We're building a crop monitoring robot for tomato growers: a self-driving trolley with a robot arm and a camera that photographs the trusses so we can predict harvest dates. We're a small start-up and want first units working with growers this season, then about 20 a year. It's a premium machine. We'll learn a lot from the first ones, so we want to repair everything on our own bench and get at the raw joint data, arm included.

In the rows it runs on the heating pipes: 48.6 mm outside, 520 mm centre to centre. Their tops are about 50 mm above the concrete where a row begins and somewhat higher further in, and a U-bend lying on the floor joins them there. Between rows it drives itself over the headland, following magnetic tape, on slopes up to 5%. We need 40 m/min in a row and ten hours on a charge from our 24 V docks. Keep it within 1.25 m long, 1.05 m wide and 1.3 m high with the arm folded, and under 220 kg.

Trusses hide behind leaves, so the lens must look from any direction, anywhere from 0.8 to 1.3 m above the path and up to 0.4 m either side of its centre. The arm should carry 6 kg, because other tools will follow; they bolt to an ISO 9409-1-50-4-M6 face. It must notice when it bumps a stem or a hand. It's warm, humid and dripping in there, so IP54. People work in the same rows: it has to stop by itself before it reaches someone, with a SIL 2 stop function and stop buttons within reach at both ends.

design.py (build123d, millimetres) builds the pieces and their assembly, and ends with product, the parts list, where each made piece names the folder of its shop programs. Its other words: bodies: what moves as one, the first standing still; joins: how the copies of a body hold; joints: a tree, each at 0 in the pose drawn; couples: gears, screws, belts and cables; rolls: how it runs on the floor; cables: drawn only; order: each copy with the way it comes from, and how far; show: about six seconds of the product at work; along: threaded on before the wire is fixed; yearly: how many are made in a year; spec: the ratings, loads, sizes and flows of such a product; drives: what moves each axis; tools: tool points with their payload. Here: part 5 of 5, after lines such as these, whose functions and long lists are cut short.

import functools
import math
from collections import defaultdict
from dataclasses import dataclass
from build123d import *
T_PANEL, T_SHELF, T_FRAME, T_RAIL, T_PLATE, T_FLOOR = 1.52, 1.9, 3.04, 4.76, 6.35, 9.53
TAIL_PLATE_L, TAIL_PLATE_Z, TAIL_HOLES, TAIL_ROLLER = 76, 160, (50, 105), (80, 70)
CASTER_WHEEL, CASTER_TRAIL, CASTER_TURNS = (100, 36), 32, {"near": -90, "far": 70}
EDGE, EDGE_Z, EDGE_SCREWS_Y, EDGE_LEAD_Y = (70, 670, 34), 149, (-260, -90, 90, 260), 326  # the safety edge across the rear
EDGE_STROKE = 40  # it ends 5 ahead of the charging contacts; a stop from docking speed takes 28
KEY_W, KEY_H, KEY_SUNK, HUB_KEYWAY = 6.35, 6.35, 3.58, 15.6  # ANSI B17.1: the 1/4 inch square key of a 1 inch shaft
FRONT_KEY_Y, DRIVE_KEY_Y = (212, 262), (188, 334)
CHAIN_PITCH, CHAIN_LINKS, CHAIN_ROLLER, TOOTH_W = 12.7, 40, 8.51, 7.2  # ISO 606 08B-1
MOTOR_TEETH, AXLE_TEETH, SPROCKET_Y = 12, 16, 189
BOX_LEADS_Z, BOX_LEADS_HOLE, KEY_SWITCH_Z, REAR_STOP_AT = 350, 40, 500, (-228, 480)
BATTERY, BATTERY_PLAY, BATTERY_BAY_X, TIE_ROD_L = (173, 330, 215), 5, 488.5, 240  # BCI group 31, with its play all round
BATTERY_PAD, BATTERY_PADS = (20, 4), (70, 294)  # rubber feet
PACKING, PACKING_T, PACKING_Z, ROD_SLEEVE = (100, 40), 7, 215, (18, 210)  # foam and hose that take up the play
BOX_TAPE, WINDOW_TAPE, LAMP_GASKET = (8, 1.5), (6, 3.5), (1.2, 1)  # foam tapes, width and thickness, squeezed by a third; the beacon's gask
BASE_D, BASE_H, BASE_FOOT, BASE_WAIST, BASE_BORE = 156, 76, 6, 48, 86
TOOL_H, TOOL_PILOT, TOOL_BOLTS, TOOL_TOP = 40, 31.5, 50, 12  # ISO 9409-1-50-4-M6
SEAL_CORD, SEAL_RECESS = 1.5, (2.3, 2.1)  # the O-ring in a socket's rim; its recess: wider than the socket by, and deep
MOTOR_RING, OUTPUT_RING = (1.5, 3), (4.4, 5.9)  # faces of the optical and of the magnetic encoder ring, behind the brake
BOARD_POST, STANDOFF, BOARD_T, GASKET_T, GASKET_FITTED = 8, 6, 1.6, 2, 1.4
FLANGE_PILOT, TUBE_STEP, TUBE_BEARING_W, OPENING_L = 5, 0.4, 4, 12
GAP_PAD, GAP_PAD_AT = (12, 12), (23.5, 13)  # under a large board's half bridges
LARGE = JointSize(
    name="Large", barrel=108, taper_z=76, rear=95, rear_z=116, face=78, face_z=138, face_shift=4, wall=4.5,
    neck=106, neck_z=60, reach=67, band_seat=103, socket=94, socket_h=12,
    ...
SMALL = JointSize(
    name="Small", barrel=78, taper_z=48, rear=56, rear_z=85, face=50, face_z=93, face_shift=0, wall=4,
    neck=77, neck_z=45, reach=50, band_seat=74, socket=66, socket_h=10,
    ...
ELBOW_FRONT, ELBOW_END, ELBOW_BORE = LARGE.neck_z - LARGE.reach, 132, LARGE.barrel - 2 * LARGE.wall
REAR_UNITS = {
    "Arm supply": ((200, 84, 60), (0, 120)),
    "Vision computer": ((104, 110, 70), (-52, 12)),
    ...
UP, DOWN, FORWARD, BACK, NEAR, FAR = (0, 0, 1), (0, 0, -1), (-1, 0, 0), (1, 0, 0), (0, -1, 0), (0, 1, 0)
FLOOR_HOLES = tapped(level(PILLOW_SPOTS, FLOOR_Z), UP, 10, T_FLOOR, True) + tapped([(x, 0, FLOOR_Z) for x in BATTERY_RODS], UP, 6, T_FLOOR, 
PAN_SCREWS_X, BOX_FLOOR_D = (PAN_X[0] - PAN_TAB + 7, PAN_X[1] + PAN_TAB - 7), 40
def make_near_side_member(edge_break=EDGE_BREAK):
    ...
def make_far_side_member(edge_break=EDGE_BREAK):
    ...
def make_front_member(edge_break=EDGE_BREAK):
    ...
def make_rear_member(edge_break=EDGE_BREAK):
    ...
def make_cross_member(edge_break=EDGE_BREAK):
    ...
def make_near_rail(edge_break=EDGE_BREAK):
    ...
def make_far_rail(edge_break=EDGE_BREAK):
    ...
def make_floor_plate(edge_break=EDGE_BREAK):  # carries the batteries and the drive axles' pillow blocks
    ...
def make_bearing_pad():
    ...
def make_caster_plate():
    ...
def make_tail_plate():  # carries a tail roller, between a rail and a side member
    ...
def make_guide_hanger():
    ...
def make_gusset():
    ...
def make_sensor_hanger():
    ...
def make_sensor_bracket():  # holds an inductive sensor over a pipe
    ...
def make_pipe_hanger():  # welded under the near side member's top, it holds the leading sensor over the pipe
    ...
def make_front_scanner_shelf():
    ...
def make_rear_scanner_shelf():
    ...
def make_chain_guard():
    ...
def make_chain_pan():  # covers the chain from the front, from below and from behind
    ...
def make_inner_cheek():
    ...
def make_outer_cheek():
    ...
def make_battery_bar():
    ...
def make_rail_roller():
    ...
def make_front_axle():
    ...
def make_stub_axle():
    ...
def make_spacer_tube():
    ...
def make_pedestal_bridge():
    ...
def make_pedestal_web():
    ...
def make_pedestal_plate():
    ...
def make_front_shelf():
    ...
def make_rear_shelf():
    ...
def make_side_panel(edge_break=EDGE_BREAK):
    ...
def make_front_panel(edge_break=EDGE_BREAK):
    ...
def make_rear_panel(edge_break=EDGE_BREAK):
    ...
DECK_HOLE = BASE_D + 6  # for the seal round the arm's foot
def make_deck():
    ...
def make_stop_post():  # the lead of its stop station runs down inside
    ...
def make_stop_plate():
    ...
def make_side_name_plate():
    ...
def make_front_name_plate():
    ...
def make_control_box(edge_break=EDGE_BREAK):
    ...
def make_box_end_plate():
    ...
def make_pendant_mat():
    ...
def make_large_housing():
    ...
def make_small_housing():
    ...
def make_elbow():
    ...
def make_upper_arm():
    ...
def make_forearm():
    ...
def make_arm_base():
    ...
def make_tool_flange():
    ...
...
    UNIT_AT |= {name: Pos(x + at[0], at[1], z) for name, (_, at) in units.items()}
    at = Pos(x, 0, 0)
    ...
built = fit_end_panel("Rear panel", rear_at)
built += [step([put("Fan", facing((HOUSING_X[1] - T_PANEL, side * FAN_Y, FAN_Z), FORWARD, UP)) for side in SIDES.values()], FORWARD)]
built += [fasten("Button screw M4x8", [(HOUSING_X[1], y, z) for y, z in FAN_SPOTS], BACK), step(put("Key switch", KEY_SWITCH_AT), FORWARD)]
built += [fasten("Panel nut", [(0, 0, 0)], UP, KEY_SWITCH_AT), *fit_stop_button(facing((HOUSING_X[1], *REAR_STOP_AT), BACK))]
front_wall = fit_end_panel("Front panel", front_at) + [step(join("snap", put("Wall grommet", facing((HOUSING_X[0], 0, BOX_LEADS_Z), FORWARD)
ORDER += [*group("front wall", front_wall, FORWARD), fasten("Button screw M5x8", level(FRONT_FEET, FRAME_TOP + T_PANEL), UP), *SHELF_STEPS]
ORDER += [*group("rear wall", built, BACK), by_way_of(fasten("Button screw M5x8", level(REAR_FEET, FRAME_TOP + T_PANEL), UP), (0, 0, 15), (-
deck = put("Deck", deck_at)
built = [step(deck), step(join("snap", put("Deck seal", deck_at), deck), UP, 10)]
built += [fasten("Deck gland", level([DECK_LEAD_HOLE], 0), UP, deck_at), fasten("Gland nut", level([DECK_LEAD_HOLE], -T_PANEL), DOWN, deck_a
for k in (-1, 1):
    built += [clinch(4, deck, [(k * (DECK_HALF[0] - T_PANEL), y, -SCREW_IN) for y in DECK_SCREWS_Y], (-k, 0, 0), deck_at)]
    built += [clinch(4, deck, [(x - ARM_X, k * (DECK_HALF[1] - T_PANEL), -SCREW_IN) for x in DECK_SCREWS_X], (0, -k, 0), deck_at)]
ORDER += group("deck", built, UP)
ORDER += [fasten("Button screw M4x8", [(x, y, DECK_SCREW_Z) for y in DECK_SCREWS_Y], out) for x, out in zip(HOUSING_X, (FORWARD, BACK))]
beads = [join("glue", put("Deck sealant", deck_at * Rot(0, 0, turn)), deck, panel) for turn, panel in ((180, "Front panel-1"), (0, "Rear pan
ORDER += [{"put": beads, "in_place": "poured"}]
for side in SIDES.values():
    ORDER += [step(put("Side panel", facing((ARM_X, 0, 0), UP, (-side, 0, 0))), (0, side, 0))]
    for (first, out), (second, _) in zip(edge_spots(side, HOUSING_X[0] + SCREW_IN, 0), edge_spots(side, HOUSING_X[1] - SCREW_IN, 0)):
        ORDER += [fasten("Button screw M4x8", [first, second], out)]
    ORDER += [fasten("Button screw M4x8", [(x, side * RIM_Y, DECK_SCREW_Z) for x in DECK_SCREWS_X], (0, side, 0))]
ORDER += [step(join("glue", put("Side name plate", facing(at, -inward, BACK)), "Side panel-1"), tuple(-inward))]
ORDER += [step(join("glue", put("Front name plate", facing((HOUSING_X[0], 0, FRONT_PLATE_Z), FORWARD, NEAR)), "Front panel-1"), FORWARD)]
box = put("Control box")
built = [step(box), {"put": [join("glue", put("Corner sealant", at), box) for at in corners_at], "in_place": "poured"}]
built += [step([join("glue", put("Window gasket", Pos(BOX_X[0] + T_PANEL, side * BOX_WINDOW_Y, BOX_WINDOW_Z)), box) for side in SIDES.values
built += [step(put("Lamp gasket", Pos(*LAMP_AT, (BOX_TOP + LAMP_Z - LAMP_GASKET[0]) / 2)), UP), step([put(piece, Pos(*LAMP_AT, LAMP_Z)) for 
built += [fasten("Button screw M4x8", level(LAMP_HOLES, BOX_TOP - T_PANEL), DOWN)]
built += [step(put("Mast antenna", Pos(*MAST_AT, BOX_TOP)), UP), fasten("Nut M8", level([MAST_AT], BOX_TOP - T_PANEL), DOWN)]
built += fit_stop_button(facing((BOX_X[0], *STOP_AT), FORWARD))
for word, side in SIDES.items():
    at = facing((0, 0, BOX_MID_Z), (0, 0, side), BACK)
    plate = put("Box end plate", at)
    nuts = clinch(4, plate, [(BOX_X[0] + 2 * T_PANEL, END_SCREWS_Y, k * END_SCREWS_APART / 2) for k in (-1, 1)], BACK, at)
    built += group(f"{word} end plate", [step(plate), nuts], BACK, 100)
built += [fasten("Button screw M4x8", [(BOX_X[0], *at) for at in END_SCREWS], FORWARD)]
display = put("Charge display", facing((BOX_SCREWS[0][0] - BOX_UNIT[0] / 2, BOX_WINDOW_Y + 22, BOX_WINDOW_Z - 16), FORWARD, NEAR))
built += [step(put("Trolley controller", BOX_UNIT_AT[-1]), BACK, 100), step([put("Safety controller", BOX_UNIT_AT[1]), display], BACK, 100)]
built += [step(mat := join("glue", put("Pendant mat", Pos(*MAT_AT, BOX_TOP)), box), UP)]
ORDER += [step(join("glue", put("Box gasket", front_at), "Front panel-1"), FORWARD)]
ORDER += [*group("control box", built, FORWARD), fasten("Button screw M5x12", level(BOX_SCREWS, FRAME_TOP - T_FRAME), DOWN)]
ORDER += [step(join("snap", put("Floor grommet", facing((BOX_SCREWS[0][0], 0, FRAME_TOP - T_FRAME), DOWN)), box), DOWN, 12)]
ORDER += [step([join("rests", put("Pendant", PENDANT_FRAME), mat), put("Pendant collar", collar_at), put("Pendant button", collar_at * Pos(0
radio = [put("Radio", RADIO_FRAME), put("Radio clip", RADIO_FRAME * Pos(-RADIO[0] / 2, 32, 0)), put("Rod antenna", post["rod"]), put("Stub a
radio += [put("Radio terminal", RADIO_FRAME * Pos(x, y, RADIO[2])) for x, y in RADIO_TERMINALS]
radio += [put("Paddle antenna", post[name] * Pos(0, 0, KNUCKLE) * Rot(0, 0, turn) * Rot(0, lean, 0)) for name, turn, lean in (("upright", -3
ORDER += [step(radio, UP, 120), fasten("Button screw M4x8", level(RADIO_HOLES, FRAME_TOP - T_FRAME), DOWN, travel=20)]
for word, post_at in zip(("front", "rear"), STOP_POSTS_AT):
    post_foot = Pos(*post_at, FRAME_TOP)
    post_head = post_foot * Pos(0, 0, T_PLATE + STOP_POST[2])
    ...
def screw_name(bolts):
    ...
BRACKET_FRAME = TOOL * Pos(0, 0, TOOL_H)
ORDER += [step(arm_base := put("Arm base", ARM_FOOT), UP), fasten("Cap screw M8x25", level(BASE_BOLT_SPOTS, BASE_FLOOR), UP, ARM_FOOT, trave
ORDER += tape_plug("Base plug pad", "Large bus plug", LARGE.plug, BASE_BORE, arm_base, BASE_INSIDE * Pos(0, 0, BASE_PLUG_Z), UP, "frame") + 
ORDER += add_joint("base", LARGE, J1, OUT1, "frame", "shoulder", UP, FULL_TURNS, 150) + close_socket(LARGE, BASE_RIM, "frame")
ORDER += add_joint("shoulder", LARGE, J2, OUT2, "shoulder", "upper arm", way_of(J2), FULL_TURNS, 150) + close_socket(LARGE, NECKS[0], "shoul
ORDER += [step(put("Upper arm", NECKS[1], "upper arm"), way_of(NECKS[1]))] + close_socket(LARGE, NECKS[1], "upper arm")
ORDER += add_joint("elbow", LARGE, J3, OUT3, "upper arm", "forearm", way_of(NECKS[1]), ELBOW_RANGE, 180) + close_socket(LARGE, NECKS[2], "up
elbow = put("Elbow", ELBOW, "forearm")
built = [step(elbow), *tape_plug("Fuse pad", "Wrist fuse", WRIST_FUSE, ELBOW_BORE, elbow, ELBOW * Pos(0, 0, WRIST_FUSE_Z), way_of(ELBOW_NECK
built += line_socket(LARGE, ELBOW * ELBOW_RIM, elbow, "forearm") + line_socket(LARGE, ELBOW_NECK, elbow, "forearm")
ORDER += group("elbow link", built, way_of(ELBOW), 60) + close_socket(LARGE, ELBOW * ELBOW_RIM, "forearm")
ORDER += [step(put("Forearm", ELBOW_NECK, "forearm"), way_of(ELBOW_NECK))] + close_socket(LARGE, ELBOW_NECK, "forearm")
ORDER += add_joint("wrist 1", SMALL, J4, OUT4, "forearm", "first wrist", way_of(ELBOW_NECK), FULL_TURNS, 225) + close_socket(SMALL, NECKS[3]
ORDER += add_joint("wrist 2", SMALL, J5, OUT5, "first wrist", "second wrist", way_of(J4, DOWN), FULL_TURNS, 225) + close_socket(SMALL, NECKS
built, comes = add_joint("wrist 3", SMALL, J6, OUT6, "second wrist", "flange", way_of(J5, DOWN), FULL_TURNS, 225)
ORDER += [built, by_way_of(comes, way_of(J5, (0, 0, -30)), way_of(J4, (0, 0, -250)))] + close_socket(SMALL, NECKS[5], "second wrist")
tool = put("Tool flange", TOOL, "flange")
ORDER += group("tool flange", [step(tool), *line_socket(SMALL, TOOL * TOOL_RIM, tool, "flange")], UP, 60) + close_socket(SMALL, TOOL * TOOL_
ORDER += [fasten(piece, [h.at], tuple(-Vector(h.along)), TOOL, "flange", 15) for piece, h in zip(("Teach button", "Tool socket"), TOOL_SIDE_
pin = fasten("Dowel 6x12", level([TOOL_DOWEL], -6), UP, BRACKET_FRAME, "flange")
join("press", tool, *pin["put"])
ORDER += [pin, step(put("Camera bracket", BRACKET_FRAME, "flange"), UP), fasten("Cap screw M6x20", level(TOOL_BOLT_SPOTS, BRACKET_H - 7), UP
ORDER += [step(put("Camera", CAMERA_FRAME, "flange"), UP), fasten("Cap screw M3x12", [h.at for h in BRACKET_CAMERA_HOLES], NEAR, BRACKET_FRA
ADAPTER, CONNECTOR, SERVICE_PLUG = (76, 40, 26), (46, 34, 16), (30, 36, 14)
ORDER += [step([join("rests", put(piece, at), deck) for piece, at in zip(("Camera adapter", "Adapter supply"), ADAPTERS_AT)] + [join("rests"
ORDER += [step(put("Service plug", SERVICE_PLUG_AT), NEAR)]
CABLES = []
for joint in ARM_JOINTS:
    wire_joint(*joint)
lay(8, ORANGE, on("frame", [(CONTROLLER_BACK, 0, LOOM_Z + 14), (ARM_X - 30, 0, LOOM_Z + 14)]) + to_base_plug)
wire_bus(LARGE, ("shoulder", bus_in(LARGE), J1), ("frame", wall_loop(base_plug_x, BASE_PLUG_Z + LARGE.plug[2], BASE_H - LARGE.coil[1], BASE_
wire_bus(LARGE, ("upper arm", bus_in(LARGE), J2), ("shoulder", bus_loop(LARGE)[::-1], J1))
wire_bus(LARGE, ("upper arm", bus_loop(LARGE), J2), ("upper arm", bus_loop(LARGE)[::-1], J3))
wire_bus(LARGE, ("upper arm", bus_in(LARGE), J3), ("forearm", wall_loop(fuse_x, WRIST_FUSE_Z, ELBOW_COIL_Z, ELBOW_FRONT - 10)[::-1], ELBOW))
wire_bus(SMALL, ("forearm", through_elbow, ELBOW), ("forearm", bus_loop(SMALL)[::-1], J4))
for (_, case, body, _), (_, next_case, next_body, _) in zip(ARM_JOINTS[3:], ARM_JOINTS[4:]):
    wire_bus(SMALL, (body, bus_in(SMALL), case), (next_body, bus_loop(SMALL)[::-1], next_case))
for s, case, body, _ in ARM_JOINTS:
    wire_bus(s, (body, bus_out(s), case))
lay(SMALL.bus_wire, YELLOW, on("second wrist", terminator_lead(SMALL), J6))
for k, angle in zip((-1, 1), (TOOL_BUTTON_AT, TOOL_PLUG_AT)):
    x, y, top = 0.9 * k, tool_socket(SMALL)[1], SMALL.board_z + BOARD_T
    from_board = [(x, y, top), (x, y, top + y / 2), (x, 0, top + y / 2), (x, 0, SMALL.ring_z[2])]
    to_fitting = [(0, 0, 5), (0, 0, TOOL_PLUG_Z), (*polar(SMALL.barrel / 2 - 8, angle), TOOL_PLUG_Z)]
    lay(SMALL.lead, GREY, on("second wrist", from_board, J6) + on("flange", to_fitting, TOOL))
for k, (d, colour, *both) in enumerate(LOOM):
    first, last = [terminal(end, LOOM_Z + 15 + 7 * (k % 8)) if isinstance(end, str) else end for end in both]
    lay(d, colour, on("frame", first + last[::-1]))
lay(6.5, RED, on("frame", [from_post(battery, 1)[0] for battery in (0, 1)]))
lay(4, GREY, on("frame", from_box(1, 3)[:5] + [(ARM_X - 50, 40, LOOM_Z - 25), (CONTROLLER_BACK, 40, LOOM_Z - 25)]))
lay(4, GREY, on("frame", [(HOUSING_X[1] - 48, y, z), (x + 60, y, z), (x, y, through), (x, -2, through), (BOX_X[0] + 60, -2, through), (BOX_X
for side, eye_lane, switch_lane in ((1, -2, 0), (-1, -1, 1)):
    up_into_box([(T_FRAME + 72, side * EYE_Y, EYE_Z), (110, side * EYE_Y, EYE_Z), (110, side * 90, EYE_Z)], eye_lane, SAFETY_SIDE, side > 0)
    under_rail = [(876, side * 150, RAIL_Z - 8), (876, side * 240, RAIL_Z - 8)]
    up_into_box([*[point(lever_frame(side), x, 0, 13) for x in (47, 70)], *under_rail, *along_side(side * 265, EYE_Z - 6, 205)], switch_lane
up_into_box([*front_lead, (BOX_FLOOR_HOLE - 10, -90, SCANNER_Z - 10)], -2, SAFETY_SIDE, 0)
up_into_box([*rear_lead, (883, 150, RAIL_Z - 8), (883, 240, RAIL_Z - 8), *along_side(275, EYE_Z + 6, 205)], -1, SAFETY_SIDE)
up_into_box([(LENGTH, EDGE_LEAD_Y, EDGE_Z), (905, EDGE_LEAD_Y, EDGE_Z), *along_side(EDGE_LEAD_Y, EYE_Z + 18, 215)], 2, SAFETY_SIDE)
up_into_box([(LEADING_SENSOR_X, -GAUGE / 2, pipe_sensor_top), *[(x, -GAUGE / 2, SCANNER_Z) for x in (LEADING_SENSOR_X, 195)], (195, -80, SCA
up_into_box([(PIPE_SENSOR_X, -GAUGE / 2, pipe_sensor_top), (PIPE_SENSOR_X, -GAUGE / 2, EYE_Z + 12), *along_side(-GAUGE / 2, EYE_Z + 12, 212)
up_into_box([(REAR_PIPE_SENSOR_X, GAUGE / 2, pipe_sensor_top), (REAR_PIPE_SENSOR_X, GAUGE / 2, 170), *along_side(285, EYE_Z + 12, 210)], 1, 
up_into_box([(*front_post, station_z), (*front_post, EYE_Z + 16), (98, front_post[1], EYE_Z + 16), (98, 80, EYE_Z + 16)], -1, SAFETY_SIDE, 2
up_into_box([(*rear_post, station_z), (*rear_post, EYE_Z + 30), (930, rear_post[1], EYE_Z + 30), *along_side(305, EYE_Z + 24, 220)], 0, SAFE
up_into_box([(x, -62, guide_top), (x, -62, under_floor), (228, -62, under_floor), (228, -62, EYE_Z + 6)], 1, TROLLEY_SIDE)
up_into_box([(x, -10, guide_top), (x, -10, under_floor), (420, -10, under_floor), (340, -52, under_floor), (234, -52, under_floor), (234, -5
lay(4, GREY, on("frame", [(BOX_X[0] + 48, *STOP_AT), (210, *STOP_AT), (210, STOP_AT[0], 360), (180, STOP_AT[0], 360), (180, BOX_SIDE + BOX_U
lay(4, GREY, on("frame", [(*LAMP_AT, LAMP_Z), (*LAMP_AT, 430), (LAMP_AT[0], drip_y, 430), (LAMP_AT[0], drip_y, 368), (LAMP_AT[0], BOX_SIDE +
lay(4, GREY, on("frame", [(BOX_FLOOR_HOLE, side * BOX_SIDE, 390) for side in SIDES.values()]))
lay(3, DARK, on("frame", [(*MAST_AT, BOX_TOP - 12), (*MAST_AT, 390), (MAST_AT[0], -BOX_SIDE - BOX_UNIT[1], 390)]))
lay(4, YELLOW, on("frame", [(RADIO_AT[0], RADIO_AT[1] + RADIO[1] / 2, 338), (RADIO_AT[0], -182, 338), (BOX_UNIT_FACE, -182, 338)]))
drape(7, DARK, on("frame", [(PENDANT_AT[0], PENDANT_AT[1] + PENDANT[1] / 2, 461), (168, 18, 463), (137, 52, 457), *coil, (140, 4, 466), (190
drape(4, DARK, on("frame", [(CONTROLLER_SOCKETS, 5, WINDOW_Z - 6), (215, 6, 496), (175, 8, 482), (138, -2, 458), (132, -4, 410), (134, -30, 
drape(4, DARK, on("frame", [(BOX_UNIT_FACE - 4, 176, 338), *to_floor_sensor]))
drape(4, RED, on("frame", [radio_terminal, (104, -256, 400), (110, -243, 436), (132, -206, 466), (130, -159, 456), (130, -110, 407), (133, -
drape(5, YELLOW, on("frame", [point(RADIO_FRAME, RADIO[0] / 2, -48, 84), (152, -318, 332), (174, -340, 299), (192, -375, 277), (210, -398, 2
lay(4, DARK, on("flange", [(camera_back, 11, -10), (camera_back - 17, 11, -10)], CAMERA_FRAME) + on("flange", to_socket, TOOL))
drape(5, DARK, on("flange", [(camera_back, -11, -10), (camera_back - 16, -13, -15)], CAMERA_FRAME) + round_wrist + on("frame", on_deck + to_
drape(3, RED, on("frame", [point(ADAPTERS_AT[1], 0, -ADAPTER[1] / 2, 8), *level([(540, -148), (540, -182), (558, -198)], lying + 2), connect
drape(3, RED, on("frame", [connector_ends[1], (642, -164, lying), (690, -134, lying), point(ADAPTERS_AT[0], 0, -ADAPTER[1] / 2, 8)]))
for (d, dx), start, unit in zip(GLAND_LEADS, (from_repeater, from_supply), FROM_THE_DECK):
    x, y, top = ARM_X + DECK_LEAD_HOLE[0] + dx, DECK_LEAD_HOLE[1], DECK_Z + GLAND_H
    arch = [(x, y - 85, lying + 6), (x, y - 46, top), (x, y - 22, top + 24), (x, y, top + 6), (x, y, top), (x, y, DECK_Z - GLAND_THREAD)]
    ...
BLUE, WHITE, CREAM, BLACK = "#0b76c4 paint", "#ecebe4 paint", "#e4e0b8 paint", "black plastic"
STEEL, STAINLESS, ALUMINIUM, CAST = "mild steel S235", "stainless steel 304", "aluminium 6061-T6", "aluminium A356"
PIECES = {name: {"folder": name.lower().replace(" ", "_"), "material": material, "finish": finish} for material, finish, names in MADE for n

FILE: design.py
def buy(name, what, finish, grams, threads=None, **more):
    PIECES[name] = {"bought": what, "finish": finish, "grams": grams, **({"threads": threads} if threads else {}), **more}


for name in PLACES:
    kind, _, size = name.rpartition(" ")
    if standard := (SCREW_STANDARD | {"Nut": "ISO4032", "Washer": "ISO7089", "Clinch nut": "CLINCH", "Dowel": "ISO2338"}).get(kind):
        PIECES[name] = {"bought": f"{standard} {size}", "finish": "stainless steel"}

for length in (FRONT_KEY_Y[1] - FRONT_KEY_Y[0], DRIVE_KEY_Y[1] - DRIVE_KEY_Y[0]):
    buy(f"Key {KEY_W}x{length}", f"square key ANSI B17.1, 1/4 inch, round ends, {length} long", "steel", round(0.31 * length), material="steel C45")
for s in (LARGE, SMALL):  # the screws that carry a joint's torque are of class 12.9, the countersunk ones 10.9
    for name in [*map(screw_name, (s.mount, s.out_bolts, s.cup_bolts, s.stack_bolts)), "Sunk screw M{}x{}".format(*s.socket_screw), "Sunk screw M3x16"]:
        PIECES[name]["finish"] = "blackened steel"
PIECES["Clinch nut M4"]["material"] = "stainless steel 420"  # the hardened kind, for stainless sheet
PIECES["Battery pad"] = {"bought": "FOOT {}x{}".format(*BATTERY_PAD)}
buy("Sealing screw", "socket cap sealing screw M3x6, with an O-ring under its head", "stainless steel", 0.8, [thread((0, 0, 0), DOWN, 3, 6, True)])
PIECES["Floor plate"]["threads"] = [thread(h.at, h.along, h.tap, T_FLOOR) for h in FLOOR_HOLES]
PIECES["Tie rod"] = {"bought": f"ROD M6x{TIE_ROD_L}"}

for s, gear, motor, brake, grams in (
    (LARGE, "size 25 high torque (87 Nm at 2000 rpm, mean load to 140, repeated peak 217)", "48 V 450 W, 1.2 Nm at 3600 rpm, peak 3 Nm", "24 V 8 W, 2 Nm", (190, 230, 100, 70, 130, 300, 110, 190, 18, 62)),
    (SMALL, "size 17 short cup (16 Nm at 2000 rpm, mean load to 27, repeated peak 37, momentary 71)", "48 V 110 W, 0.28 Nm at 3750 rpm, peak 0.5 Nm", "24 V 5 W, 0.4 Nm", (90, 130, 60, 20, 45, 90, 30, 60, 6, 28)),
):
    bearing = f"crossed roller bearing with mounting holes and pilot, sealed, {s.ring_bore}x{s.mouth}x{s.ring_z[2] - s.ring_z[0]}"
    reducer, frameless = f"strain wave reducer, hollow component set, {gear}, {s.ratio}:1", f"frameless motor {s.stator[0]}x{s.stator[2]}, {motor}"
    buy(f"{s.name} output ring", bearing, "steel", grams[0] + 90 * (s is LARGE), output_ring_threads(s))
    buy(f"{s.name} output race", bearing, "steel", grams[1] + 130 * (s is LARGE))
    buy(f"{s.name} circular spline", reducer, "steel", grams[2] + 90 * (s is LARGE))
    buy(f"{s.name} flexspline", reducer, "steel", grams[3])
    buy(f"{s.name} wave generator", reducer, "steel", grams[4])
    buy(f"{s.name} stator", frameless, "copper", grams[5])
    buy(f"{s.name} rotor", frameless, "blackened steel", grams[6])
    brake_set = f"spring-applied brake {brake}, with a hardened steel counter plate"
    buy(f"{s.name} brake", brake_set, "zinc steel", grams[7], brake_threads(s))
    buy(f"{s.name} brake disc", brake_set, "blackened steel", grams[8])
    buy(f"{s.name} brake plate", brake_set, "steel", grams[9], material="steel C45")
    buy(f"{s.name} motor encoder", f"optical encoder ring {s.encoder}x{motor_ring_bore(s)}, stainless", "stainless steel", 4 if s is LARGE else 2.6)
    buy(f"{s.name} motor read head", f"optical encoder read head 3.3 V for ring {s.encoder}", BLACK, 1)
    buy(f"{s.name} output encoder", f"absolute magnetic encoder ring {s.encoder}x{s.tube - TUBE_STEP}", "blackened steel", 8.5 if s is LARGE else 4.5)
    buy(f"{s.name} read head", f"absolute magnetic encoder read head 3.3 V for ring {s.encoder}, with a non-volatile turn counter", BLACK, 2)
    for part, share in (("inner", 1), ("outer", 2)):
        buy(f"{s.name} tube bearing {part}", f"sealed ball bearing {s.tube_bearing[0]}-2RS {s.tube}x{s.tube_bearing[1]}x{TUBE_BEARING_W}", "steel", share * (1.1 if s is LARGE else 0.5))
    buy(f"{s.name} wave spring", f"wave spring washer for a bearing bore of {s.bearing[2]}, {s.spring_t} thick, free height 2.5", "blackened steel", 0.4 if s is LARGE else 0.3, material="spring steel", flexible=True)
    buy(f"{s.name} lip seal", f"low-friction lip seal {s.seal[0]}x{s.mouth}x{s.seal[2] - s.seal[1]:g}", "black rubber", 8 if s is LARGE else 3.5, material="rubber NBR")
    buy(f"{s.name} strain gauges", "strain gauge full bridge 350 ohm, eight grids wired on a flexible carrier", "copper", 1)
    buy(f"{s.name} circlip", f"circlip DIN 471 {s.stub}x{s.circlip[2]}", "blackened steel", 2 if s is LARGE else 0.7, material="spring steel")
    buy(f"{s.name} plug pad", f"double-sided foam tape {s.plug[1] - 2}x{0.6 * s.plug[2]:g}x1.5", "#8b8e92 rubber", 0.1, material="foam")
    buy(f"{s.name} cable bush", f"cable bush for a bore of {tube_way(s)}", "black rubber", 0.5 if s is LARGE else 0.3, material="rubber EPDM")
    buy(f"{s.name} strain relief", f"split strain relief grommet for a hole of {board_hole(s)} and wires of {s.bundle}", "black rubber", 0.3 if s is LARGE else 0.15, material="rubber EPDM")
    PIECES[f"{s.name} socket seal"] = {"bought": f"ORING {s.socket}x{SEAL_CORD}"}
    PIECES[f"{s.name} bearing outer"] = PIECES[f"{s.name} bearing inner"] = {"bought": f"BEARING {s.bearing[0]}"}  # sealed, 2RS, clearance C3
for name, height in (("Standoff", STANDOFF), ("Board standoff", BOARD_POST)):
    buy(name, f"hexagon spacer M3x{height}, male and female", "brass", height / 6, standoff_threads(height), material="brass C360")
buy("Gap pad", "self-adhesive thermal gap pad {}x{}x{}, 6 W/mK".format(*GAP_PAD, BOARD_POST + 1), "#8f9fb5 rubber", 3, material="silicone")
buy("Large bus plug", "keyed in-line plug pair, Micro-Fit 3.0 2 x 4, 18 AWG contacts", BLACK, 4)
buy("Small bus plug", "keyed in-line plug pair, four poles, 8.5 A", BLACK, 2)
buy("Bus terminator", "CAN terminating resistor 120 ohm 0.25 W on a Pico-Lock plug", BLACK, 0.5)
buy("Wrist fuse", "in-line electronic fuse 60 V with a keyed bus plug, limits at 7.5 A and resets by itself", BLACK, 9)
for name, size in (("Base plug pad", LARGE.plug), ("Fuse pad", WRIST_FUSE)):
    buy(name, f"double-sided foam tape {size[1] - 2}x{0.6 * size[2]:g}x1.5", "#8b8e92 rubber", 0.1, material="foam")

CASTER, PILLOW, GEARMOTOR = "swivel castor 100x36, 150 kg", "pillow block ball bearing UCP205-16", "geared brushless DC motor 24 V 200 W, 15:1, with encoder, brake, latching hand release and its monitoring switch"
FLOOR_WHEEL, RADIO_SET = "polyurethane drive wheel 200x44, bore 25.4 with keyway 6.35", "industrial wireless client 24 V 5 W with antennas"
PENDANT_SET, STOP_SET = "arm pendant with emergency stop button, two normally closed contacts, and three-position enabling switch", "emergency stop button 22 mm, two normally closed contacts, 24 V"
STATION_SET = "emergency stop station IP65, two normally closed contacts, 24 V, with a sealed lead from its base"
LAMP_SET, CHARGER_SET, SAFETY_SET = "LED beacon 24 V 3 W, green, IP65, with its base gasket", "sprung charging collector, two poles, 40 A", "safety controller SIL 2, 24 V 5 W, IP65, with speed monitor and charge display"
TAIL_CASTER = "fixed castor with polyurethane roller {}x{}, 400 kg".format(*TAIL_ROLLER)
buy("Caster top", CASTER, "zinc steel", 550)
buy("Caster fork", CASTER, "zinc steel", 700)
buy("Caster seal", CASTER, "black rubber", 8)
buy("Caster wheel", CASTER, "#77726a rubber", 400)
buy("Tail fork", TAIL_CASTER, "zinc steel", 650)
buy("Tail roller", TAIL_CASTER, "#77726a rubber", 750)
buy("Pillow block", PILLOW, "#2f5a48 paint", 620, material="cast iron")
buy("Pillow ring", PILLOW, "steel", 180, PILLOW_THREAD)
buy("Gearmotor", GEARMOTOR, "dark grey paint", 3700, MOTOR_THREADS)
buy("Gearmotor shaft", GEARMOTOR, "steel", 250)
buy("Brake lever", GEARMOTOR, "#c82830 paint", 110)
buy("Release switch", GEARMOTOR, BLACK, 8)
buy("Motor sprocket", f"sprocket 08B-1, {MOTOR_TEETH} teeth, bore 20 with keyway 6", "blackened steel", 130, sprocket_thread(MOTOR_TEETH))
buy("Axle sprocket", f"sprocket 08B-1, {AXLE_TEETH} teeth, bore 25.4 with keyway 6.35", "blackened steel", 280, sprocket_thread(AXLE_TEETH))
buy("Chain", f"roller chain 08B-1, {CHAIN_LINKS} links", "blackened steel", 350)
buy("Floor wheel", FLOOR_WHEEL, "aluminium", 1500, material="aluminium A356")
buy("Tyre", FLOOR_WHEEL, BLACK, 370)
buy("End washer", "shaft end washer 40x9x4", "zinc steel", 38, material=STEEL)
buy("Battery", "lithium iron phosphate battery 12.8 V 120 Ah with short-circuit protection and thermistor", "#30343a plastic", 13000)
buy("Terminal boot", "insulating battery terminal boot for a lead of 10 mm2", "black rubber", 12, material="rubber EPDM")
buy("Battery packing", "self-adhesive foam pad {}x{}x{}".format(*PACKING, PACKING_T), "black rubber", 4, material="foam")
buy("Battery spacer", f"foam sheet {PACKING_T} thick", "black rubber", 45, material="foam")
buy("Rod sleeve", "rubber hose {}x5.8, {} long".format(*ROD_SLEEVE), "black rubber", 55, material="rubber EPDM")
buy("Arm controller", "arm controller 24 V 40 W with CAN master, its 120 ohm termination, and brake chopper", "black paint", 4500)
for name, what, finish, grams in (
    ("Arm supply", "DC converter 24 V to 48 V, 800 W", "aluminium", 1500),
    ("Vision computer", "vision computer with graphics processor 12 V 40 W", "black paint", 1100),
    ("Wheel driver", "two-channel brushless motor driver 24 V 2 x 20 A with CAN, safe torque off, safe brake outputs, encoder outputs and brake chopper", "aluminium", 500),
    ("Contactor A", "DC contactor 24 V coil, 80 A", BLACK, 350),
    ("Contactor B", "DC contactor 24 V coil, 80 A", BLACK, 350),
    ("Main fuse", "covered fuse holder with M5 studs and a 50 A 32 V fuse", BLACK, 60),
    ("Minus bar", "covered bus bar 100 A with five M5 studs", BLACK, 90),
    ("Tap fuses", "fuse block 24 V with eight fused two-pole taps", BLACK, 90),
    ("Charge diode", "ideal diode module 24 V 60 A with a 50 A fuse", BLACK, 90),
    ("Computer supply", "DC converter 24 V to 12 V, 100 W", "aluminium", 220),
    ("Network switch", "Ethernet switch 24 V 3 W, five ports", "dark grey paint", 180),
):
    buy(name, what, finish, grams, unit_threads(REAR_UNITS[name][0]))
buy("Trolley controller", "trolley controller with touch display 24 V 8 W, IP65, CAN", BLACK, 700, BOX_UNIT_THREADS)
buy("Safety controller", SAFETY_SET, "#a9adb0 paint", 650, BOX_UNIT_THREADS)
buy("Charge display", SAFETY_SET, BLACK, 20)
buy("Obstacle sensor", "photoelectric distance sensor 24 V 1 W with safety outputs", BLACK, 160, EYE_THREADS)
buy("Scanner", "safety laser scanner 24 V 6 W, PL d, IP65, 270 degrees, switchable protective fields to 5 m, on its mounting plate", "#d2b83c paint", 850)
buy("Safety edge", f"safety contact edge 24 V on its rail, {EDGE[1]} long, stroke {EDGE_STROKE}", "black rubber", 850, EDGE_THREADS)
buy("Guide sensor", "magnetic tape guide sensor 24 V 1 W with marker reading, range 60", BLACK, 200, GUIDE_THREADS)
buy("Floor sensor", "ultrasonic sensor M18, 24 V", "chrome", 50, [thread((0, 0, 0), UP, 18, SENSOR_L, True, 1)])
buy("Pipe sensor", "inductive proximity sensor M18, 24 V, range 12", "chrome", 60, [thread((0, 0, 0), UP, 18, SENSOR_L, True, 1)])
buy("Sensor nut", "sensor nut M18x1", "chrome", 7, [thread((0, 0, 0), UP, 18, SENSOR_NUT, False, 1)])
buy("Panel nut", "panel nut M22x1.5", BLACK, 3, [thread((0, 0, 0), UP, 22, PANEL_NUT, False, 1.5)])
buy("Charging block", CHARGER_SET, BLACK, 160)
buy("Charging contact", CHARGER_SET, "copper", 55)
buy("Fan", "filter fan 120 mm with finger guard, 24 V 3 W", BLACK, 190, FAN_THREADS)
buy("Key switch", "battery isolator switch with key, 24 V 100 A, two M8 studs", BLACK, 150, [thread((0, 0, 0), UP, 22, KEY_NECK, True, 1.5)])
buy("Stop switch", STOP_SET, "yellow plastic", 50, [thread((0, 0, 0), DOWN, 22, 16, True, 1.5)])
buy("Stop button", STOP_SET, "#c82830 plastic", 12)
buy("Stop station", STATION_SET, "yellow plastic", 180, STATION_THREADS)
buy("Station button", STATION_SET, "#c82830 plastic", 12)
buy("Lamp base", LAMP_SET, BLACK, 70, LAMP_THREADS)
buy("Lamp gasket", LAMP_SET, "black rubber", 5, material="rubber EPDM")
buy("Lamp lens", LAMP_SET, "#a4efc6 plastic", 40)
buy("Mast antenna", "rod antenna with M8 stud and sealed foot", BLACK, 40, [thread((0, 0, 0), DOWN, 8, 12, True)])
buy("Pendant", PENDANT_SET, "#45464a plastic", 180)
buy("Pendant collar", PENDANT_SET, "yellow plastic", 8)
buy("Pendant button", PENDANT_SET, "#c82830 plastic", 12)
buy("Radio", RADIO_SET, "#1769c2 paint", 420, RADIO_THREADS)
buy("Radio clip", RADIO_SET, "zinc steel", 15)
buy("Radio terminal", RADIO_SET, "#7fae8c plastic", 5)
buy("Paddle antenna", RADIO_SET, BLACK, 14)
buy("Rod antenna", RADIO_SET, BLACK, 8)
buy("Stub antenna", RADIO_SET, BLACK, 4)
buy("Camera", "GigE machine vision camera 24 V 4 W with C-mount lens", "black paint", 230, CAMERA_THREADS)
buy("Teach button", "push button M8, 24 V", BLACK, 3, [thread((0, 0, 0), DOWN, 8, 8, True)])
buy("Tool socket", "tool socket M8, 24 V", "chrome", 4, [thread((0, 0, 0), DOWN, 8, 8, True)])
buy("Deck gland", "cable gland M20x1.5 IP68 with sealing washer and a two-hole insert", "#8b8e92 plastic", 11, [thread((0, 0, 0), DOWN, 20, GLAND_THREAD, True, 1.5)])
buy("Gland nut", "gland lock nut M20x1.5", "#8b8e92 plastic", 2, [thread((0, 0, 0), UP, 20, GLAND_NUT, False, 1.5)])
buy("Deck sealant", "silicone sealant, grey", "#a9a9a3 rubber", 8, material="silicone")
buy("Corner sealant", "seam sealant, cream", "#e4e0b8 rubber", 2, material="silicone")
buy("Box gasket", "self-adhesive closed-cell foam tape {}x{}".format(*BOX_TAPE), "#a9a9a3 rubber", 2, material="foam")
buy("Window gasket", "self-adhesive closed-cell foam tape {}x{}".format(*WINDOW_TAPE), "black rubber", 1.5, material="foam")
buy("Deck seal", f"edge seal for a hole of {DECK_HOLE}", "#d9d9d4 rubber", 18, material="silicone")
buy("Floor grommet", f"grommet for a hole of {BOX_FLOOR_D}", "black rubber", 5, material="rubber EPDM")
buy("Wall grommet", f"grommet for a hole of {BOX_LEADS_HOLE}", "black rubber", 5, material="rubber EPDM")
buy("Camera adapter", "sealed GigE repeater 12 V 2 W with two screened eight-pole sockets", BLACK, 90)
buy("Adapter supply", "sealed DC converter 24 V to 12 V, 10 W", BLACK, 90)
buy("Lead connector", "sealed two-pole supply plug, 12 V", "#a8283a plastic", 25)
buy("Service plug", "service plug, D-sub 9", "#6d6e70 plastic", 20)

if __name__ == "__main__":
    assembly = Compound(children=[
        *copies("Cross member", make_cross_member()),  # Cross member
        *copies("Floor plate", make_floor_plate()),  # Floor plate
        *copies("Tail plate", make_tail_plate()),  # Tail plate
        *copies("Front member", make_front_member()),  # Front member
        *copies("Rear member", make_rear_member()),  # Rear member
        *copies("Sensor hanger", make_sensor_hanger()),  # Sensor hanger
        *copies("Guide hanger", make_guide_hanger()),  # Guide hanger
        *copies("Pipe hanger", make_pipe_hanger()),  # Pipe hanger
        *copies("Front scanner shelf", make_front_scanner_shelf()),  # Front scanner shelf
        *copies("Rear scanner shelf", make_rear_scanner_shelf()),  # Rear scanner shelf
        *copies("Near rail", make_near_rail()),  # Near rail
        *copies("Far rail", make_far_rail()),  # Far rail
        *copies("Near side member", make_near_side_member()),  # Near side member
        *copies("Far side member", make_far_side_member()),  # Far side member
        *copies("Caster plate", make_caster_plate()),  # Caster plate
        *copies("Gusset", make_gusset()),  # Gusset
        *copies("Bearing pad", make_bearing_pad()),  # Bearing pad
        *copies("Stub axle", make_stub_axle()),  # Stub axle
        *copies("Rail roller", make_rail_roller()),  # Rail roller
        *copies("Front axle", make_front_axle()),  # Front axle
        *copies("Spacer tube", make_spacer_tube()),  # Spacer tube
        *copies("Sensor bracket", make_sensor_bracket()),  # Sensor bracket
        *copies("Battery bar", make_battery_bar()),  # Battery bar
        *copies("Pedestal bridge", make_pedestal_bridge()),  # Pedestal bridge
        *copies("Pedestal web", make_pedestal_web()),  # Pedestal web
        *copies("Pedestal plate", make_pedestal_plate()),  # Pedestal plate
        *copies("Chain pan", make_chain_pan()),  # Chain pan
        *copies("Inner cheek", make_inner_cheek()),  # Inner cheek
        *copies("Outer cheek", make_outer_cheek()),  # Outer cheek
        *copies("Chain guard", make_chain_guard()),  # Chain guard
        *copies("Front shelf", make_front_shelf()),  # Front shelf
        *copies("Rear shelf", make_rear_shelf()),  # Rear shelf
        *copies("Rear panel", make_rear_panel()),  # Rear panel
        *copies("Front panel", make_front_panel()),  # Front panel
        *copies("Deck", make_deck()),  # Deck
        *copies("Side panel", make_side_panel()),  # Side panel
        *copies("Side name plate", make_side_name_plate()),  # Side name plate
        *copies("Front name plate", make_front_name_plate()),  # Front name plate
        *copies("Control box", make_control_box()),  # Control box
        *copies("Box end plate", make_box_end_plate()),  # Box end plate
        *copies("Stop post", make_stop_post()),  # Stop post
        *copies("Stop plate", make_stop_plate()),  # Stop plate
        *copies("Pendant mat", make_pendant_mat()),  # Pendant mat
        *copies("Arm base", make_arm_base()),  # Arm base
        *copies("Large motor housing", make_large_motor_housing()),  # Large motor housing
        *copies("Large motor shaft", make_large_motor_shaft()),  # Large motor shaft
        *copies("Large end cover", make_large_end_cover()),  # Large end cover
        *copies("Large gear case", make_large_gear_case()),  # Large gear case
        *copies("Large output flange", make_large_output_flange()),  # Large output flange
        *copies("Large centring hub", make_large_centring_hub()),  # Large centring hub
        *copies("Large encoder hub", make_large_encoder_hub()),  # Large encoder hub
        *copies("Large centre tube", make_large_centre_tube()),  # Large centre tube
        *copies("Large housing", make_large_housing()),  # Large housing
        *copies("Large drive board", make_large_drive_board()),  # Large drive board
        *copies("Large gasket", make_large_gasket()),  # Large gasket
        *copies("Large cap", make_large_cap()),  # Large cap
        *copies("Large band", make_large_band()),  # Large band
        *copies("Upper arm", make_upper_arm()),  # Upper arm
        *copies("Elbow", make_elbow()),  # Elbow
        *copies("Forearm", make_forearm()),  # Forearm
        *copies("Small motor housing", make_small_motor_housing()),  # Small motor housing
        *copies("Small motor shaft", make_small_motor_shaft()),  # Small motor shaft
        *copies("Small end cover", make_small_end_cover()),  # Small end cover
        *copies("Small gear case", make_small_gear_case()),  # Small gear case
        *copies("Small output flange", make_small_output_flange()),  # Small output flange
        *copies("Small centring hub", make_small_centring_hub()),  # Small centring hub
        *copies("Small encoder hub", make_small_encoder_hub()),  # Small encoder hub
        *copies("Small centre tube", make_small_centre_tube()),  # Small centre tube
        *copies("Small housing", make_small_housing()),  # Small housing
        *copies("Small drive board", make_small_drive_board()),  # Small drive board
        *copies("Small gasket", make_small_gasket()),  # Small gasket
        *copies("Small cap", make_small_cap()),  # Small cap
        *copies("Small band", make_small_band()),  # Small band
        *copies("Tool flange", make_tool_flange()),  # Tool flange
        *copies("Camera bracket", make_camera_bracket()),  # Camera bracket
        *copies("Caster top", make_caster_top()),  # Caster top
        *copies("Caster fork", make_caster_fork()),  # Caster fork
        *copies("Caster seal", make_caster_seal()),  # Caster seal
        *copies("Caster wheel", make_caster_wheel()),  # Caster wheel
        *copies("Tail fork", make_tail_fork()),  # Tail fork
        *copies("Tail roller", make_tail_roller()),  # Tail roller
        *copies("Gearmotor", make_gearmotor()),  # Gearmotor
        *copies("Gearmotor shaft", make_gearmotor_shaft()),  # Gearmotor shaft
        *copies("Brake lever", make_brake_lever()),  # Brake lever
        *copies("Release switch", make_release_switch()),  # Release switch
        *copies("Motor sprocket", make_sprocket(MOTOR_TEETH)),  # Motor sprocket
        *copies("Pillow block", make_pillow_block()),  # Pillow block
        *copies("Pillow ring", make_pillow_ring()),  # Pillow ring
        *copies("Axle sprocket", make_sprocket(AXLE_TEETH)),  # Axle sprocket
        *copies("Floor wheel", make_floor_wheel()),  # Floor wheel
        *copies("Tyre", make_tyre()),  # Tyre
        *copies("Key 6.35x146", make_key(146)),  # Key 6.35x146
        *copies("End washer", make_end_washer()),  # End washer
        *copies("Chain", make_chain()),  # Chain
        *copies("Key 6.35x50", make_key(50)),  # Key 6.35x50
        *copies("Sensor nut", make_sensor_nut()),  # Sensor nut
        *copies("Floor sensor", make_barrel_sensor()),  # Floor sensor
        *copies("Pipe sensor", make_barrel_sensor()),  # Pipe sensor
        *copies("Obstacle sensor", make_obstacle_sensor()),  # Obstacle sensor
        *copies("Scanner", make_scanner()),  # Scanner
        *copies("Safety edge", make_safety_edge()),  # Safety edge
        *copies("Guide sensor", make_guide_sensor()),  # Guide sensor
        *copies("Charging block", make_charging_block()),  # Charging block
        *copies("Charging contact", make_charging_contact()),  # Charging contact
        *copies("Battery pad", make_battery_pad()),  # Battery pad
        *copies("Battery", make_battery()),  # Battery
        *copies("Terminal boot", make_terminal_boot()),  # Terminal boot
        *copies("Battery packing", make_battery_packing()),  # Battery packing
        *copies("Battery spacer", make_battery_spacer()),  # Battery spacer
        *copies("Rod sleeve", make_rod_sleeve()),  # Rod sleeve
        *copies("Arm controller", make_arm_controller()),  # Arm controller
        *copies("Arm supply", make_shelf_unit(REAR_UNITS["Arm supply"][0], fins=8)),  # Arm supply
        *copies("Vision computer", make_shelf_unit(REAR_UNITS["Vision computer"][0], fins=10)),  # Vision computer
        *copies("Wheel driver", make_shelf_unit(REAR_UNITS["Wheel driver"][0], fins=11)),  # Wheel driver
        *copies("Contactor A", make_shelf_unit(REAR_UNITS["Contactor A"][0])),  # Contactor A
        *copies("Contactor B", make_shelf_unit(REAR_UNITS["Contactor B"][0])),  # Contactor B
        *copies("Main fuse", make_shelf_unit(REAR_UNITS["Main fuse"][0])),  # Main fuse
        *copies("Minus bar", make_shelf_unit(REAR_UNITS["Minus bar"][0])),  # Minus bar
        *copies("Tap fuses", make_shelf_unit(REAR_UNITS["Tap fuses"][0])),  # Tap fuses
        *copies("Charge diode", make_shelf_unit(REAR_UNITS["Charge diode"][0])),  # Charge diode
        *copies("Network switch", make_shelf_unit(REAR_UNITS["Network switch"][0])),  # Network switch
        *copies("Computer supply", make_shelf_unit(REAR_UNITS["Computer supply"][0], fins=8)),  # Computer supply
        *copies("Fan", make_fan()),  # Fan
        *copies("Key switch", make_key_switch()),  # Key switch
        *copies("Panel nut", make_panel_nut()),  # Panel nut
        *copies("Wall grommet", make_grommet(BOX_LEADS_HOLE)),  # Wall grommet
        *copies("Deck gland", make_deck_gland()),  # Deck gland
        *copies("Gland nut", make_gland_nut()),  # Gland nut
        *copies("Deck sealant", make_deck_sealant()),  # Deck sealant
        *copies("Deck seal", make_grommet(DECK_HOLE)),  # Deck seal
        *copies("Lamp base", make_lamp_base()),  # Lamp base
        *copies("Lamp gasket", make_lamp_gasket()),  # Lamp gasket
        *copies("Box gasket", make_box_gasket()),  # Box gasket
        *copies("Window gasket", make_window_gasket()),  # Window gasket
        *copies("Corner sealant", make_corner_sealant()),  # Corner sealant
        *copies("Lamp lens", make_lamp_lens()),  # Lamp lens
        *copies("Mast antenna", make_mast_antenna()),  # Mast antenna
        *copies("Stop switch", make_stop_switch()),  # Stop switch
        *copies("Stop button", make_mushroom()),  # Stop button
        *copies("Stop station", make_stop_station()),  # Stop station
        *copies("Station button", make_mushroom()),  # Station button
        *copies("Charge display", make_charge_display()),  # Charge display
        *copies("Trolley controller", make_box_unit()),  # Trolley controller
        *copies("Safety controller", make_box_unit()),  # Safety controller
        *copies("Floor grommet", make_grommet(BOX_FLOOR_D, T_FRAME + T_PANEL)),  # Floor grommet
        *copies("Pendant", make_pendant()),  # Pendant
        *copies("Pendant collar", make_pendant_collar()),  # Pendant collar
        *copies("Pendant button", make_mushroom()),  # Pendant button
        *copies("Radio", make_radio()),  # Radio
        *copies("Radio clip", make_radio_clip()),  # Radio clip
        *copies("Rod antenna", make_rod_antenna(124)),  # Rod antenna
        *copies("Stub antenna", make_rod_antenna(44)),  # Stub antenna
        *copies("Radio terminal", make_radio_terminal()),  # Radio terminal
        *copies("Paddle antenna", make_paddle_antenna()),  # Paddle antenna
        *copies("Large stator", make_stator(LARGE)),  # Large stator
        *copies("Large rotor", make_rotor(LARGE)),  # Large rotor
        *copies("Large bearing outer", make_bearing_outer(LARGE)),  # Large bearing outer
        *copies("Large bearing inner", make_bearing_inner(LARGE)),  # Large bearing inner
        *copies("Large wave generator", make_wave_generator(LARGE)),  # Large wave generator
        *copies("Large brake", make_brake(LARGE)),  # Large brake
        *copies("Large brake disc", make_brake_disc(LARGE)),  # Large brake disc
        *copies("Large brake plate", make_brake_plate(LARGE)),  # Large brake plate
        *copies("Large motor encoder", make_motor_encoder(LARGE)),  # Large motor encoder
        *copies("Large motor read head", make_read_head(LARGE, MOTOR_RING)),  # Large motor read head
        *copies("Large read head", make_read_head(LARGE, OUTPUT_RING)),  # Large read head
        *copies("Standoff", make_standoff(STANDOFF)),  # Standoff
        *copies("Board standoff", make_standoff(BOARD_POST)),  # Board standoff
        *copies("Gap pad", make_gap_pad()),  # Gap pad
        *copies("Wrist fuse", make_bus_plug(WRIST_FUSE)),  # Wrist fuse
        *copies("Bus terminator", make_bus_terminator()),  # Bus terminator
        *copies("Fuse pad", make_wall_pad(WRIST_FUSE, ELBOW_BORE)),  # Fuse pad
        *copies("Base plug pad", make_wall_pad(LARGE.plug, BASE_BORE)),  # Base plug pad
        *copies("Large circlip", make_circlip(LARGE)),  # Large circlip
        *copies("Large circular spline", make_circular_spline(LARGE)),  # Large circular spline
        *copies("Large flexspline", make_flexspline(LARGE)),  # Large flexspline
        *copies("Large output race", make_output_race(LARGE)),  # Large output race
        *copies("Large output ring", make_output_ring(LARGE)),  # Large output ring
        *copies("Large strain gauges", make_strain_gauges(LARGE)),  # Large strain gauges
        *copies("Large lip seal", make_lip_seal(LARGE)),  # Large lip seal
        *copies("Large wave spring", make_wave_spring(LARGE)),  # Large wave spring
        *copies("Large tube bearing inner", make_tube_bearing_inner(LARGE)),  # Large tube bearing inner
        *copies("Large tube bearing outer", make_tube_bearing_outer(LARGE)),  # Large tube bearing outer
        *copies("Large bus plug", make_bus_plug(LARGE.plug)),  # Large bus plug
        *copies("Large plug pad", make_plug_pad(LARGE)),  # Large plug pad
        *copies("Large cable bush", make_cable_bush(LARGE)),  # Large cable bush
        *copies("Large strain relief", make_strain_relief(LARGE)),  # Large strain relief
        *copies("Large socket seal", make_socket_seal(LARGE)),  # Large socket seal
        *copies("Large output encoder", make_output_encoder(LARGE)),  # Large output encoder
        *copies("Sealing screw", make_cap_screw(3, 6)),  # Sealing screw
        *copies("Small stator", make_stator(SMALL)),  # Small stator
        *copies("Small rotor", make_rotor(SMALL)),  # Small rotor
        *copies("Small bearing outer", make_bearing_outer(SMALL)),  # Small bearing outer
        *copies("Small bearing inner", make_bearing_inner(SMALL)),  # Small bearing inner
        *copies("Small wave generator", make_wave_generator(SMALL)),  # Small wave generator
        *copies("Small brake", make_brake(SMALL)),  # Small brake
        *copies("Small brake disc", make_brake_disc(SMALL)),  # Small brake disc
        *copies("Small brake plate", make_brake_plate(SMALL)),  # Small brake plate
        *copies("Small motor encoder", make_motor_encoder(SMALL)),  # Small motor encoder
        *copies("Small motor read head", make_read_head(SMALL, MOTOR_RING)),  # Small motor read head
        *copies("Small read head", make_read_head(SMALL, OUTPUT_RING)),  # Small read head
        *copies("Small circlip", make_circlip(SMALL)),  # Small circlip
        *copies("Small circular spline", make_circular_spline(SMALL)),  # Small circular spline
        *copies("Small flexspline", make_flexspline(SMALL)),  # Small flexspline
        *copies("Small output race", make_output_race(SMALL)),  # Small output race
        *copies("Small output ring", make_output_ring(SMALL)),  # Small output ring
        *copies("Small strain gauges", make_strain_gauges(SMALL)),  # Small strain gauges
        *copies("Small lip seal", make_lip_seal(SMALL)),  # Small lip seal
        *copies("Small wave spring", make_wave_spring(SMALL)),  # Small wave spring
        *copies("Small tube bearing inner", make_tube_bearing_inner(SMALL)),  # Small tube bearing inner
        *copies("Small tube bearing outer", make_tube_bearing_outer(SMALL)),  # Small tube bearing outer
        *copies("Small bus plug", make_bus_plug(SMALL.plug)),  # Small bus plug
        *copies("Small plug pad", make_plug_pad(SMALL)),  # Small plug pad
        *copies("Small cable bush", make_cable_bush(SMALL)),  # Small cable bush
        *copies("Small strain relief", make_strain_relief(SMALL)),  # Small strain relief
        *copies("Small socket seal", make_socket_seal(SMALL)),  # Small socket seal
        *copies("Small output encoder", make_output_encoder(SMALL)),  # Small output encoder
        *copies("Teach button", make_flange_fitting()),  # Teach button
        *copies("Tool socket", make_flange_fitting()),  # Tool socket
        *copies("Camera", make_camera()),  # Camera
        *copies("Camera adapter", make_plug_body(ADAPTER)),  # Camera adapter
        *copies("Adapter supply", make_plug_body(ADAPTER)),  # Adapter supply
        *copies("Lead connector", make_plug_body(CONNECTOR)),  # Lead connector
        *copies("Service plug", make_plug_body(SERVICE_PLUG)),  # Service plug
        *copies("Bolt M10x25", make_bolt(10, 25)),  # Bolt M10x25
        *copies("Bolt M10x30", make_bolt(10, 30)),  # Bolt M10x30
        *copies("Button screw M3x10", make_button_screw(3, 10)),  # Button screw M3x10
        *copies("Button screw M4x6", make_button_screw(4, 6)),  # Button screw M4x6
        *copies("Button screw M4x8", make_button_screw(4, 8)),  # Button screw M4x8
        *copies("Button screw M5x10", make_button_screw(5, 10)),  # Button screw M5x10
        *copies("Button screw M5x12", make_button_screw(5, 12)),  # Button screw M5x12
        *copies("Button screw M5x25", make_button_screw(5, 25)),  # Button screw M5x25
        *copies("Button screw M5x8", make_button_screw(5, 8)),  # Button screw M5x8
        *copies("Button screw M6x16", make_button_screw(6, 16)),  # Button screw M6x16
        *copies("Button screw M8x20", make_button_screw(8, 20)),  # Button screw M8x20
        *copies("Cap screw M2.5x6", make_cap_screw(2.5, 6)),  # Cap screw M2.5x6
        *copies("Cap screw M3x10", make_cap_screw(3, 10)),  # Cap screw M3x10
        *copies("Cap screw M3x12", make_cap_screw(3, 12)),  # Cap screw M3x12
        *copies("Cap screw M3x16", make_cap_screw(3, 16)),  # Cap screw M3x16
        *copies("Cap screw M3x20", make_cap_screw(3, 20)),  # Cap screw M3x20
        *copies("Cap screw M3x45", make_cap_screw(3, 45)),  # Cap screw M3x45
        *copies("Cap screw M3x6", make_cap_screw(3, 6)),  # Cap screw M3x6
        *copies("Cap screw M4x12", make_cap_screw(4, 12)),  # Cap screw M4x12
        *copies("Cap screw M4x25", make_cap_screw(4, 25)),  # Cap screw M4x25
        *copies("Cap screw M4x65", make_cap_screw(4, 65)),  # Cap screw M4x65
        *copies("Cap screw M6x16", make_cap_screw(6, 16)),  # Cap screw M6x16
        *copies("Cap screw M6x20", make_cap_screw(6, 20)),  # Cap screw M6x20
        *copies("Cap screw M8x16", make_cap_screw(8, 16)),  # Cap screw M8x16
        *copies("Cap screw M8x20", make_cap_screw(8, 20)),  # Cap screw M8x20
        *copies("Cap screw M8x25", make_cap_screw(8, 25)),  # Cap screw M8x25
        *copies("Clinch nut M4", make_clinch_nut(4)),  # Clinch nut M4

        *copies("Clinch nut M5", make_clinch_nut(5)),  # Clinch nut M5
        *copies("Dowel 4x8", make_dowel(4, 8)),  # Dowel 4x8
        *copies("Dowel 6x10", make_dowel(6, 10)),  # Dowel 6x10
        *copies("Dowel 6x12", make_dowel(6, 12)),  # Dowel 6x12
        *copies("Dowel 6x16", make_dowel(6, 16)),  # Dowel 6x16
        *copies("Nut M6", make_nut(6)),  # Nut M6
        *copies("Nut M8", make_nut(8)),  # Nut M8
        *copies("Set screw M5x5", make_set_screw(5, 5)),  # Set screw M5x5
        *copies("Set screw M6x10", make_set_screw(6, 10)),  # Set screw M6x10
        *copies("Set screw M6x6", make_set_screw(6, 6)),  # Set screw M6x6
        *copies("Sunk screw M3x16", make_sunk_screw(3, 16)),  # Sunk screw M3x16
        *copies("Sunk screw M3x8", make_sunk_screw(3, 8)),  # Sunk screw M3x8
        *copies("Sunk screw M4x10", make_sunk_screw(4, 10)),  # Sunk screw M4x10
        *copies("Tie rod", make_tie_rod()),  # Tie rod
        *copies("Washer M10", make_washer(10)),  # Washer M10
        *copies("Washer M8", make_washer(8)),  # Washer M8
    ])

product = {
    "name": "Greenhouse pipe-rail crop monitoring robot",
    "yearly": 20,
    "pieces": PIECES,
    "bodies": dict(BODIES),
    "joins": JOINS,
    "joints": JOINTS,
    "couples": COUPLES,
    # Rated at the joint: 1.2 Nm x 120 x 0.75, 0.28 Nm x 100 x 0.75, and at a wheel 0.64 Nm x 20 x 0.86. The drivers limit the peaks to what the gears bear.
    "drives": DRIVES,
    "rolls": {"along": [1, 0, 0], "wheels": WHEELS},  # on the floor; in a row it runs on its four rollers, on the greenhouse's pipes, at 47 m/min
    "tools": [{"on": "Tool flange-1", "at": point(BRACKET_FRAME), "payload_kg": 6}],
    # 24 V, 50 A: two batteries in series, main fuse, battery isolator (the key switch); 0 V on the minus bar. All on wires of 10 mm2.
    # Charging, 40 A: a wire of 10 mm2 a pole; plus passes a diode with a 50 A fuse, so the contacts are dead away from the dock.
    # 24 V control, 8 A from the tap fuses behind the key: safety, trolley and arm controllers, network switch, computer supply, repeater supply, both fans.
    # 24 V drives, 40 A for the wheels or 36 A for the arm, which unfolds at creep speed only: contactors A and B in series, each with its coil on an output of the safety controller.
    #   Wheel driver, 2 x 20 A peak: each gearmotor by an orange power lead, and a grey one for its brake and encoder. The red levers free the brakes of a dead trolley;
    #   a switch at each lever has its own lead to the safety controller, which keeps the contactors open until both levers are back.
    #   Arm supply, 48 V 17 A, through the arm controller, from board to board with the yellow CAN pair: three wires of 0.82 mm2 and three contacts a pole, 5.7 A each.
    #   Wrists: an electronic fuse of 7.5 A in the elbow, which resets by itself, then one wire of 0.5 mm2 a pole; the drivers keep the sum to 6.5 A.
    #   Each joint's board drives its motor (orange; peak 15.5 A, wrists 4.9 A) and brake (24 V, from its own converter), and reads two encoders and the torque sensor (grey).
    #   The output encoder counts its turns and keeps that count without power, while the brake holds; its zero is stored when the arm is calibrated.
    #   The last board feeds the tool socket (24 V, for the camera) and reads the teach button. The CAN pair ends on 120 ohm in its free bus socket, and in the arm controller.
    # 12 V: 8 A from the computer supply to the vision computer; 0.2 A from the supply on the deck, through the red two-pole plug, to the repeater.
    # Pictures: camera, repeater, vision computer, on screened Ethernet leads of eight cores.
    # Stop: the buttons on both posts, on the box and on the rear panel, the pendant's through the arm controller, either scanner and the rear safety edge open two channels of the safety controller; both contactors drop.
    #   Its own lead to the wheel driver takes off the torque and the feed of both brakes, whatever is left in the DC link, and brings back both encoders' speed and direction.
    #   Its lead to the trolley controller asks for a lower speed; if the encoders show more, it stops the trolley.
    # Teaching: the arm moves only while the pendant's enabling switch is held, at 250 mm/s at most. Outside the rows it stays folded.
    # Speeds: 0.785 m/s in a row, behind a scanner field of the full width and 1000 length each way, or more if the stop measured on wet pipe asks for it;
    #   0.5 on the floor, behind a field of 600, which serves all lower speeds too; the front scanner is never muted while the trolley drives forward;
    #   0.3 in the first and last metre of a row, where the leading pipe sensor, 172 ahead of its rollers, stops it in 148 if wet pipe gives only 0.38 m/s2; 0.2 into the dock, where the rear edge takes over from the scanner.
    # The safety controller also has the beacon, the floor sensor, both obstacle sensors and the three pipe sensors; the middle one tells rail from floor.
    # The trolley controller has both guide sensors, the mast antenna and the radio.
    "cables": CABLES,
    "order": ORDER,
    "show": [
        {"move": {f"front {word} swivel": -turn for word, turn in CASTER_TURNS.items()}, "seconds": 0.3},
        {"move": {"roll": -350}, "seconds": 1.2},
        {"move": {"base": 0, "shoulder": 25, "elbow": 45, "wrist 1": -60, "wrist 3": 180}, "seconds": 1.4},
        {"move": {"base": 130, "shoulder": 10, "elbow": 80, "wrist 1": -90, "wrist 2": 20}, "seconds": 1.4},
        {"move": {"base": 0, "shoulder": 0, "elbow": 0, "wrist 1": 0, "wrist 2": 0, "wrist 3": 0}, "seconds": 1.6},
        {"move": {"roll": 0}, "seconds": 1.2},
    ],
    "spec": {
        "grams": 185000,
        "mates": [["Tool flange-1", f"PCD {TOOL_BOLTS}"]],
        "volts": 24,
        "run_hours": 10,
    },
}
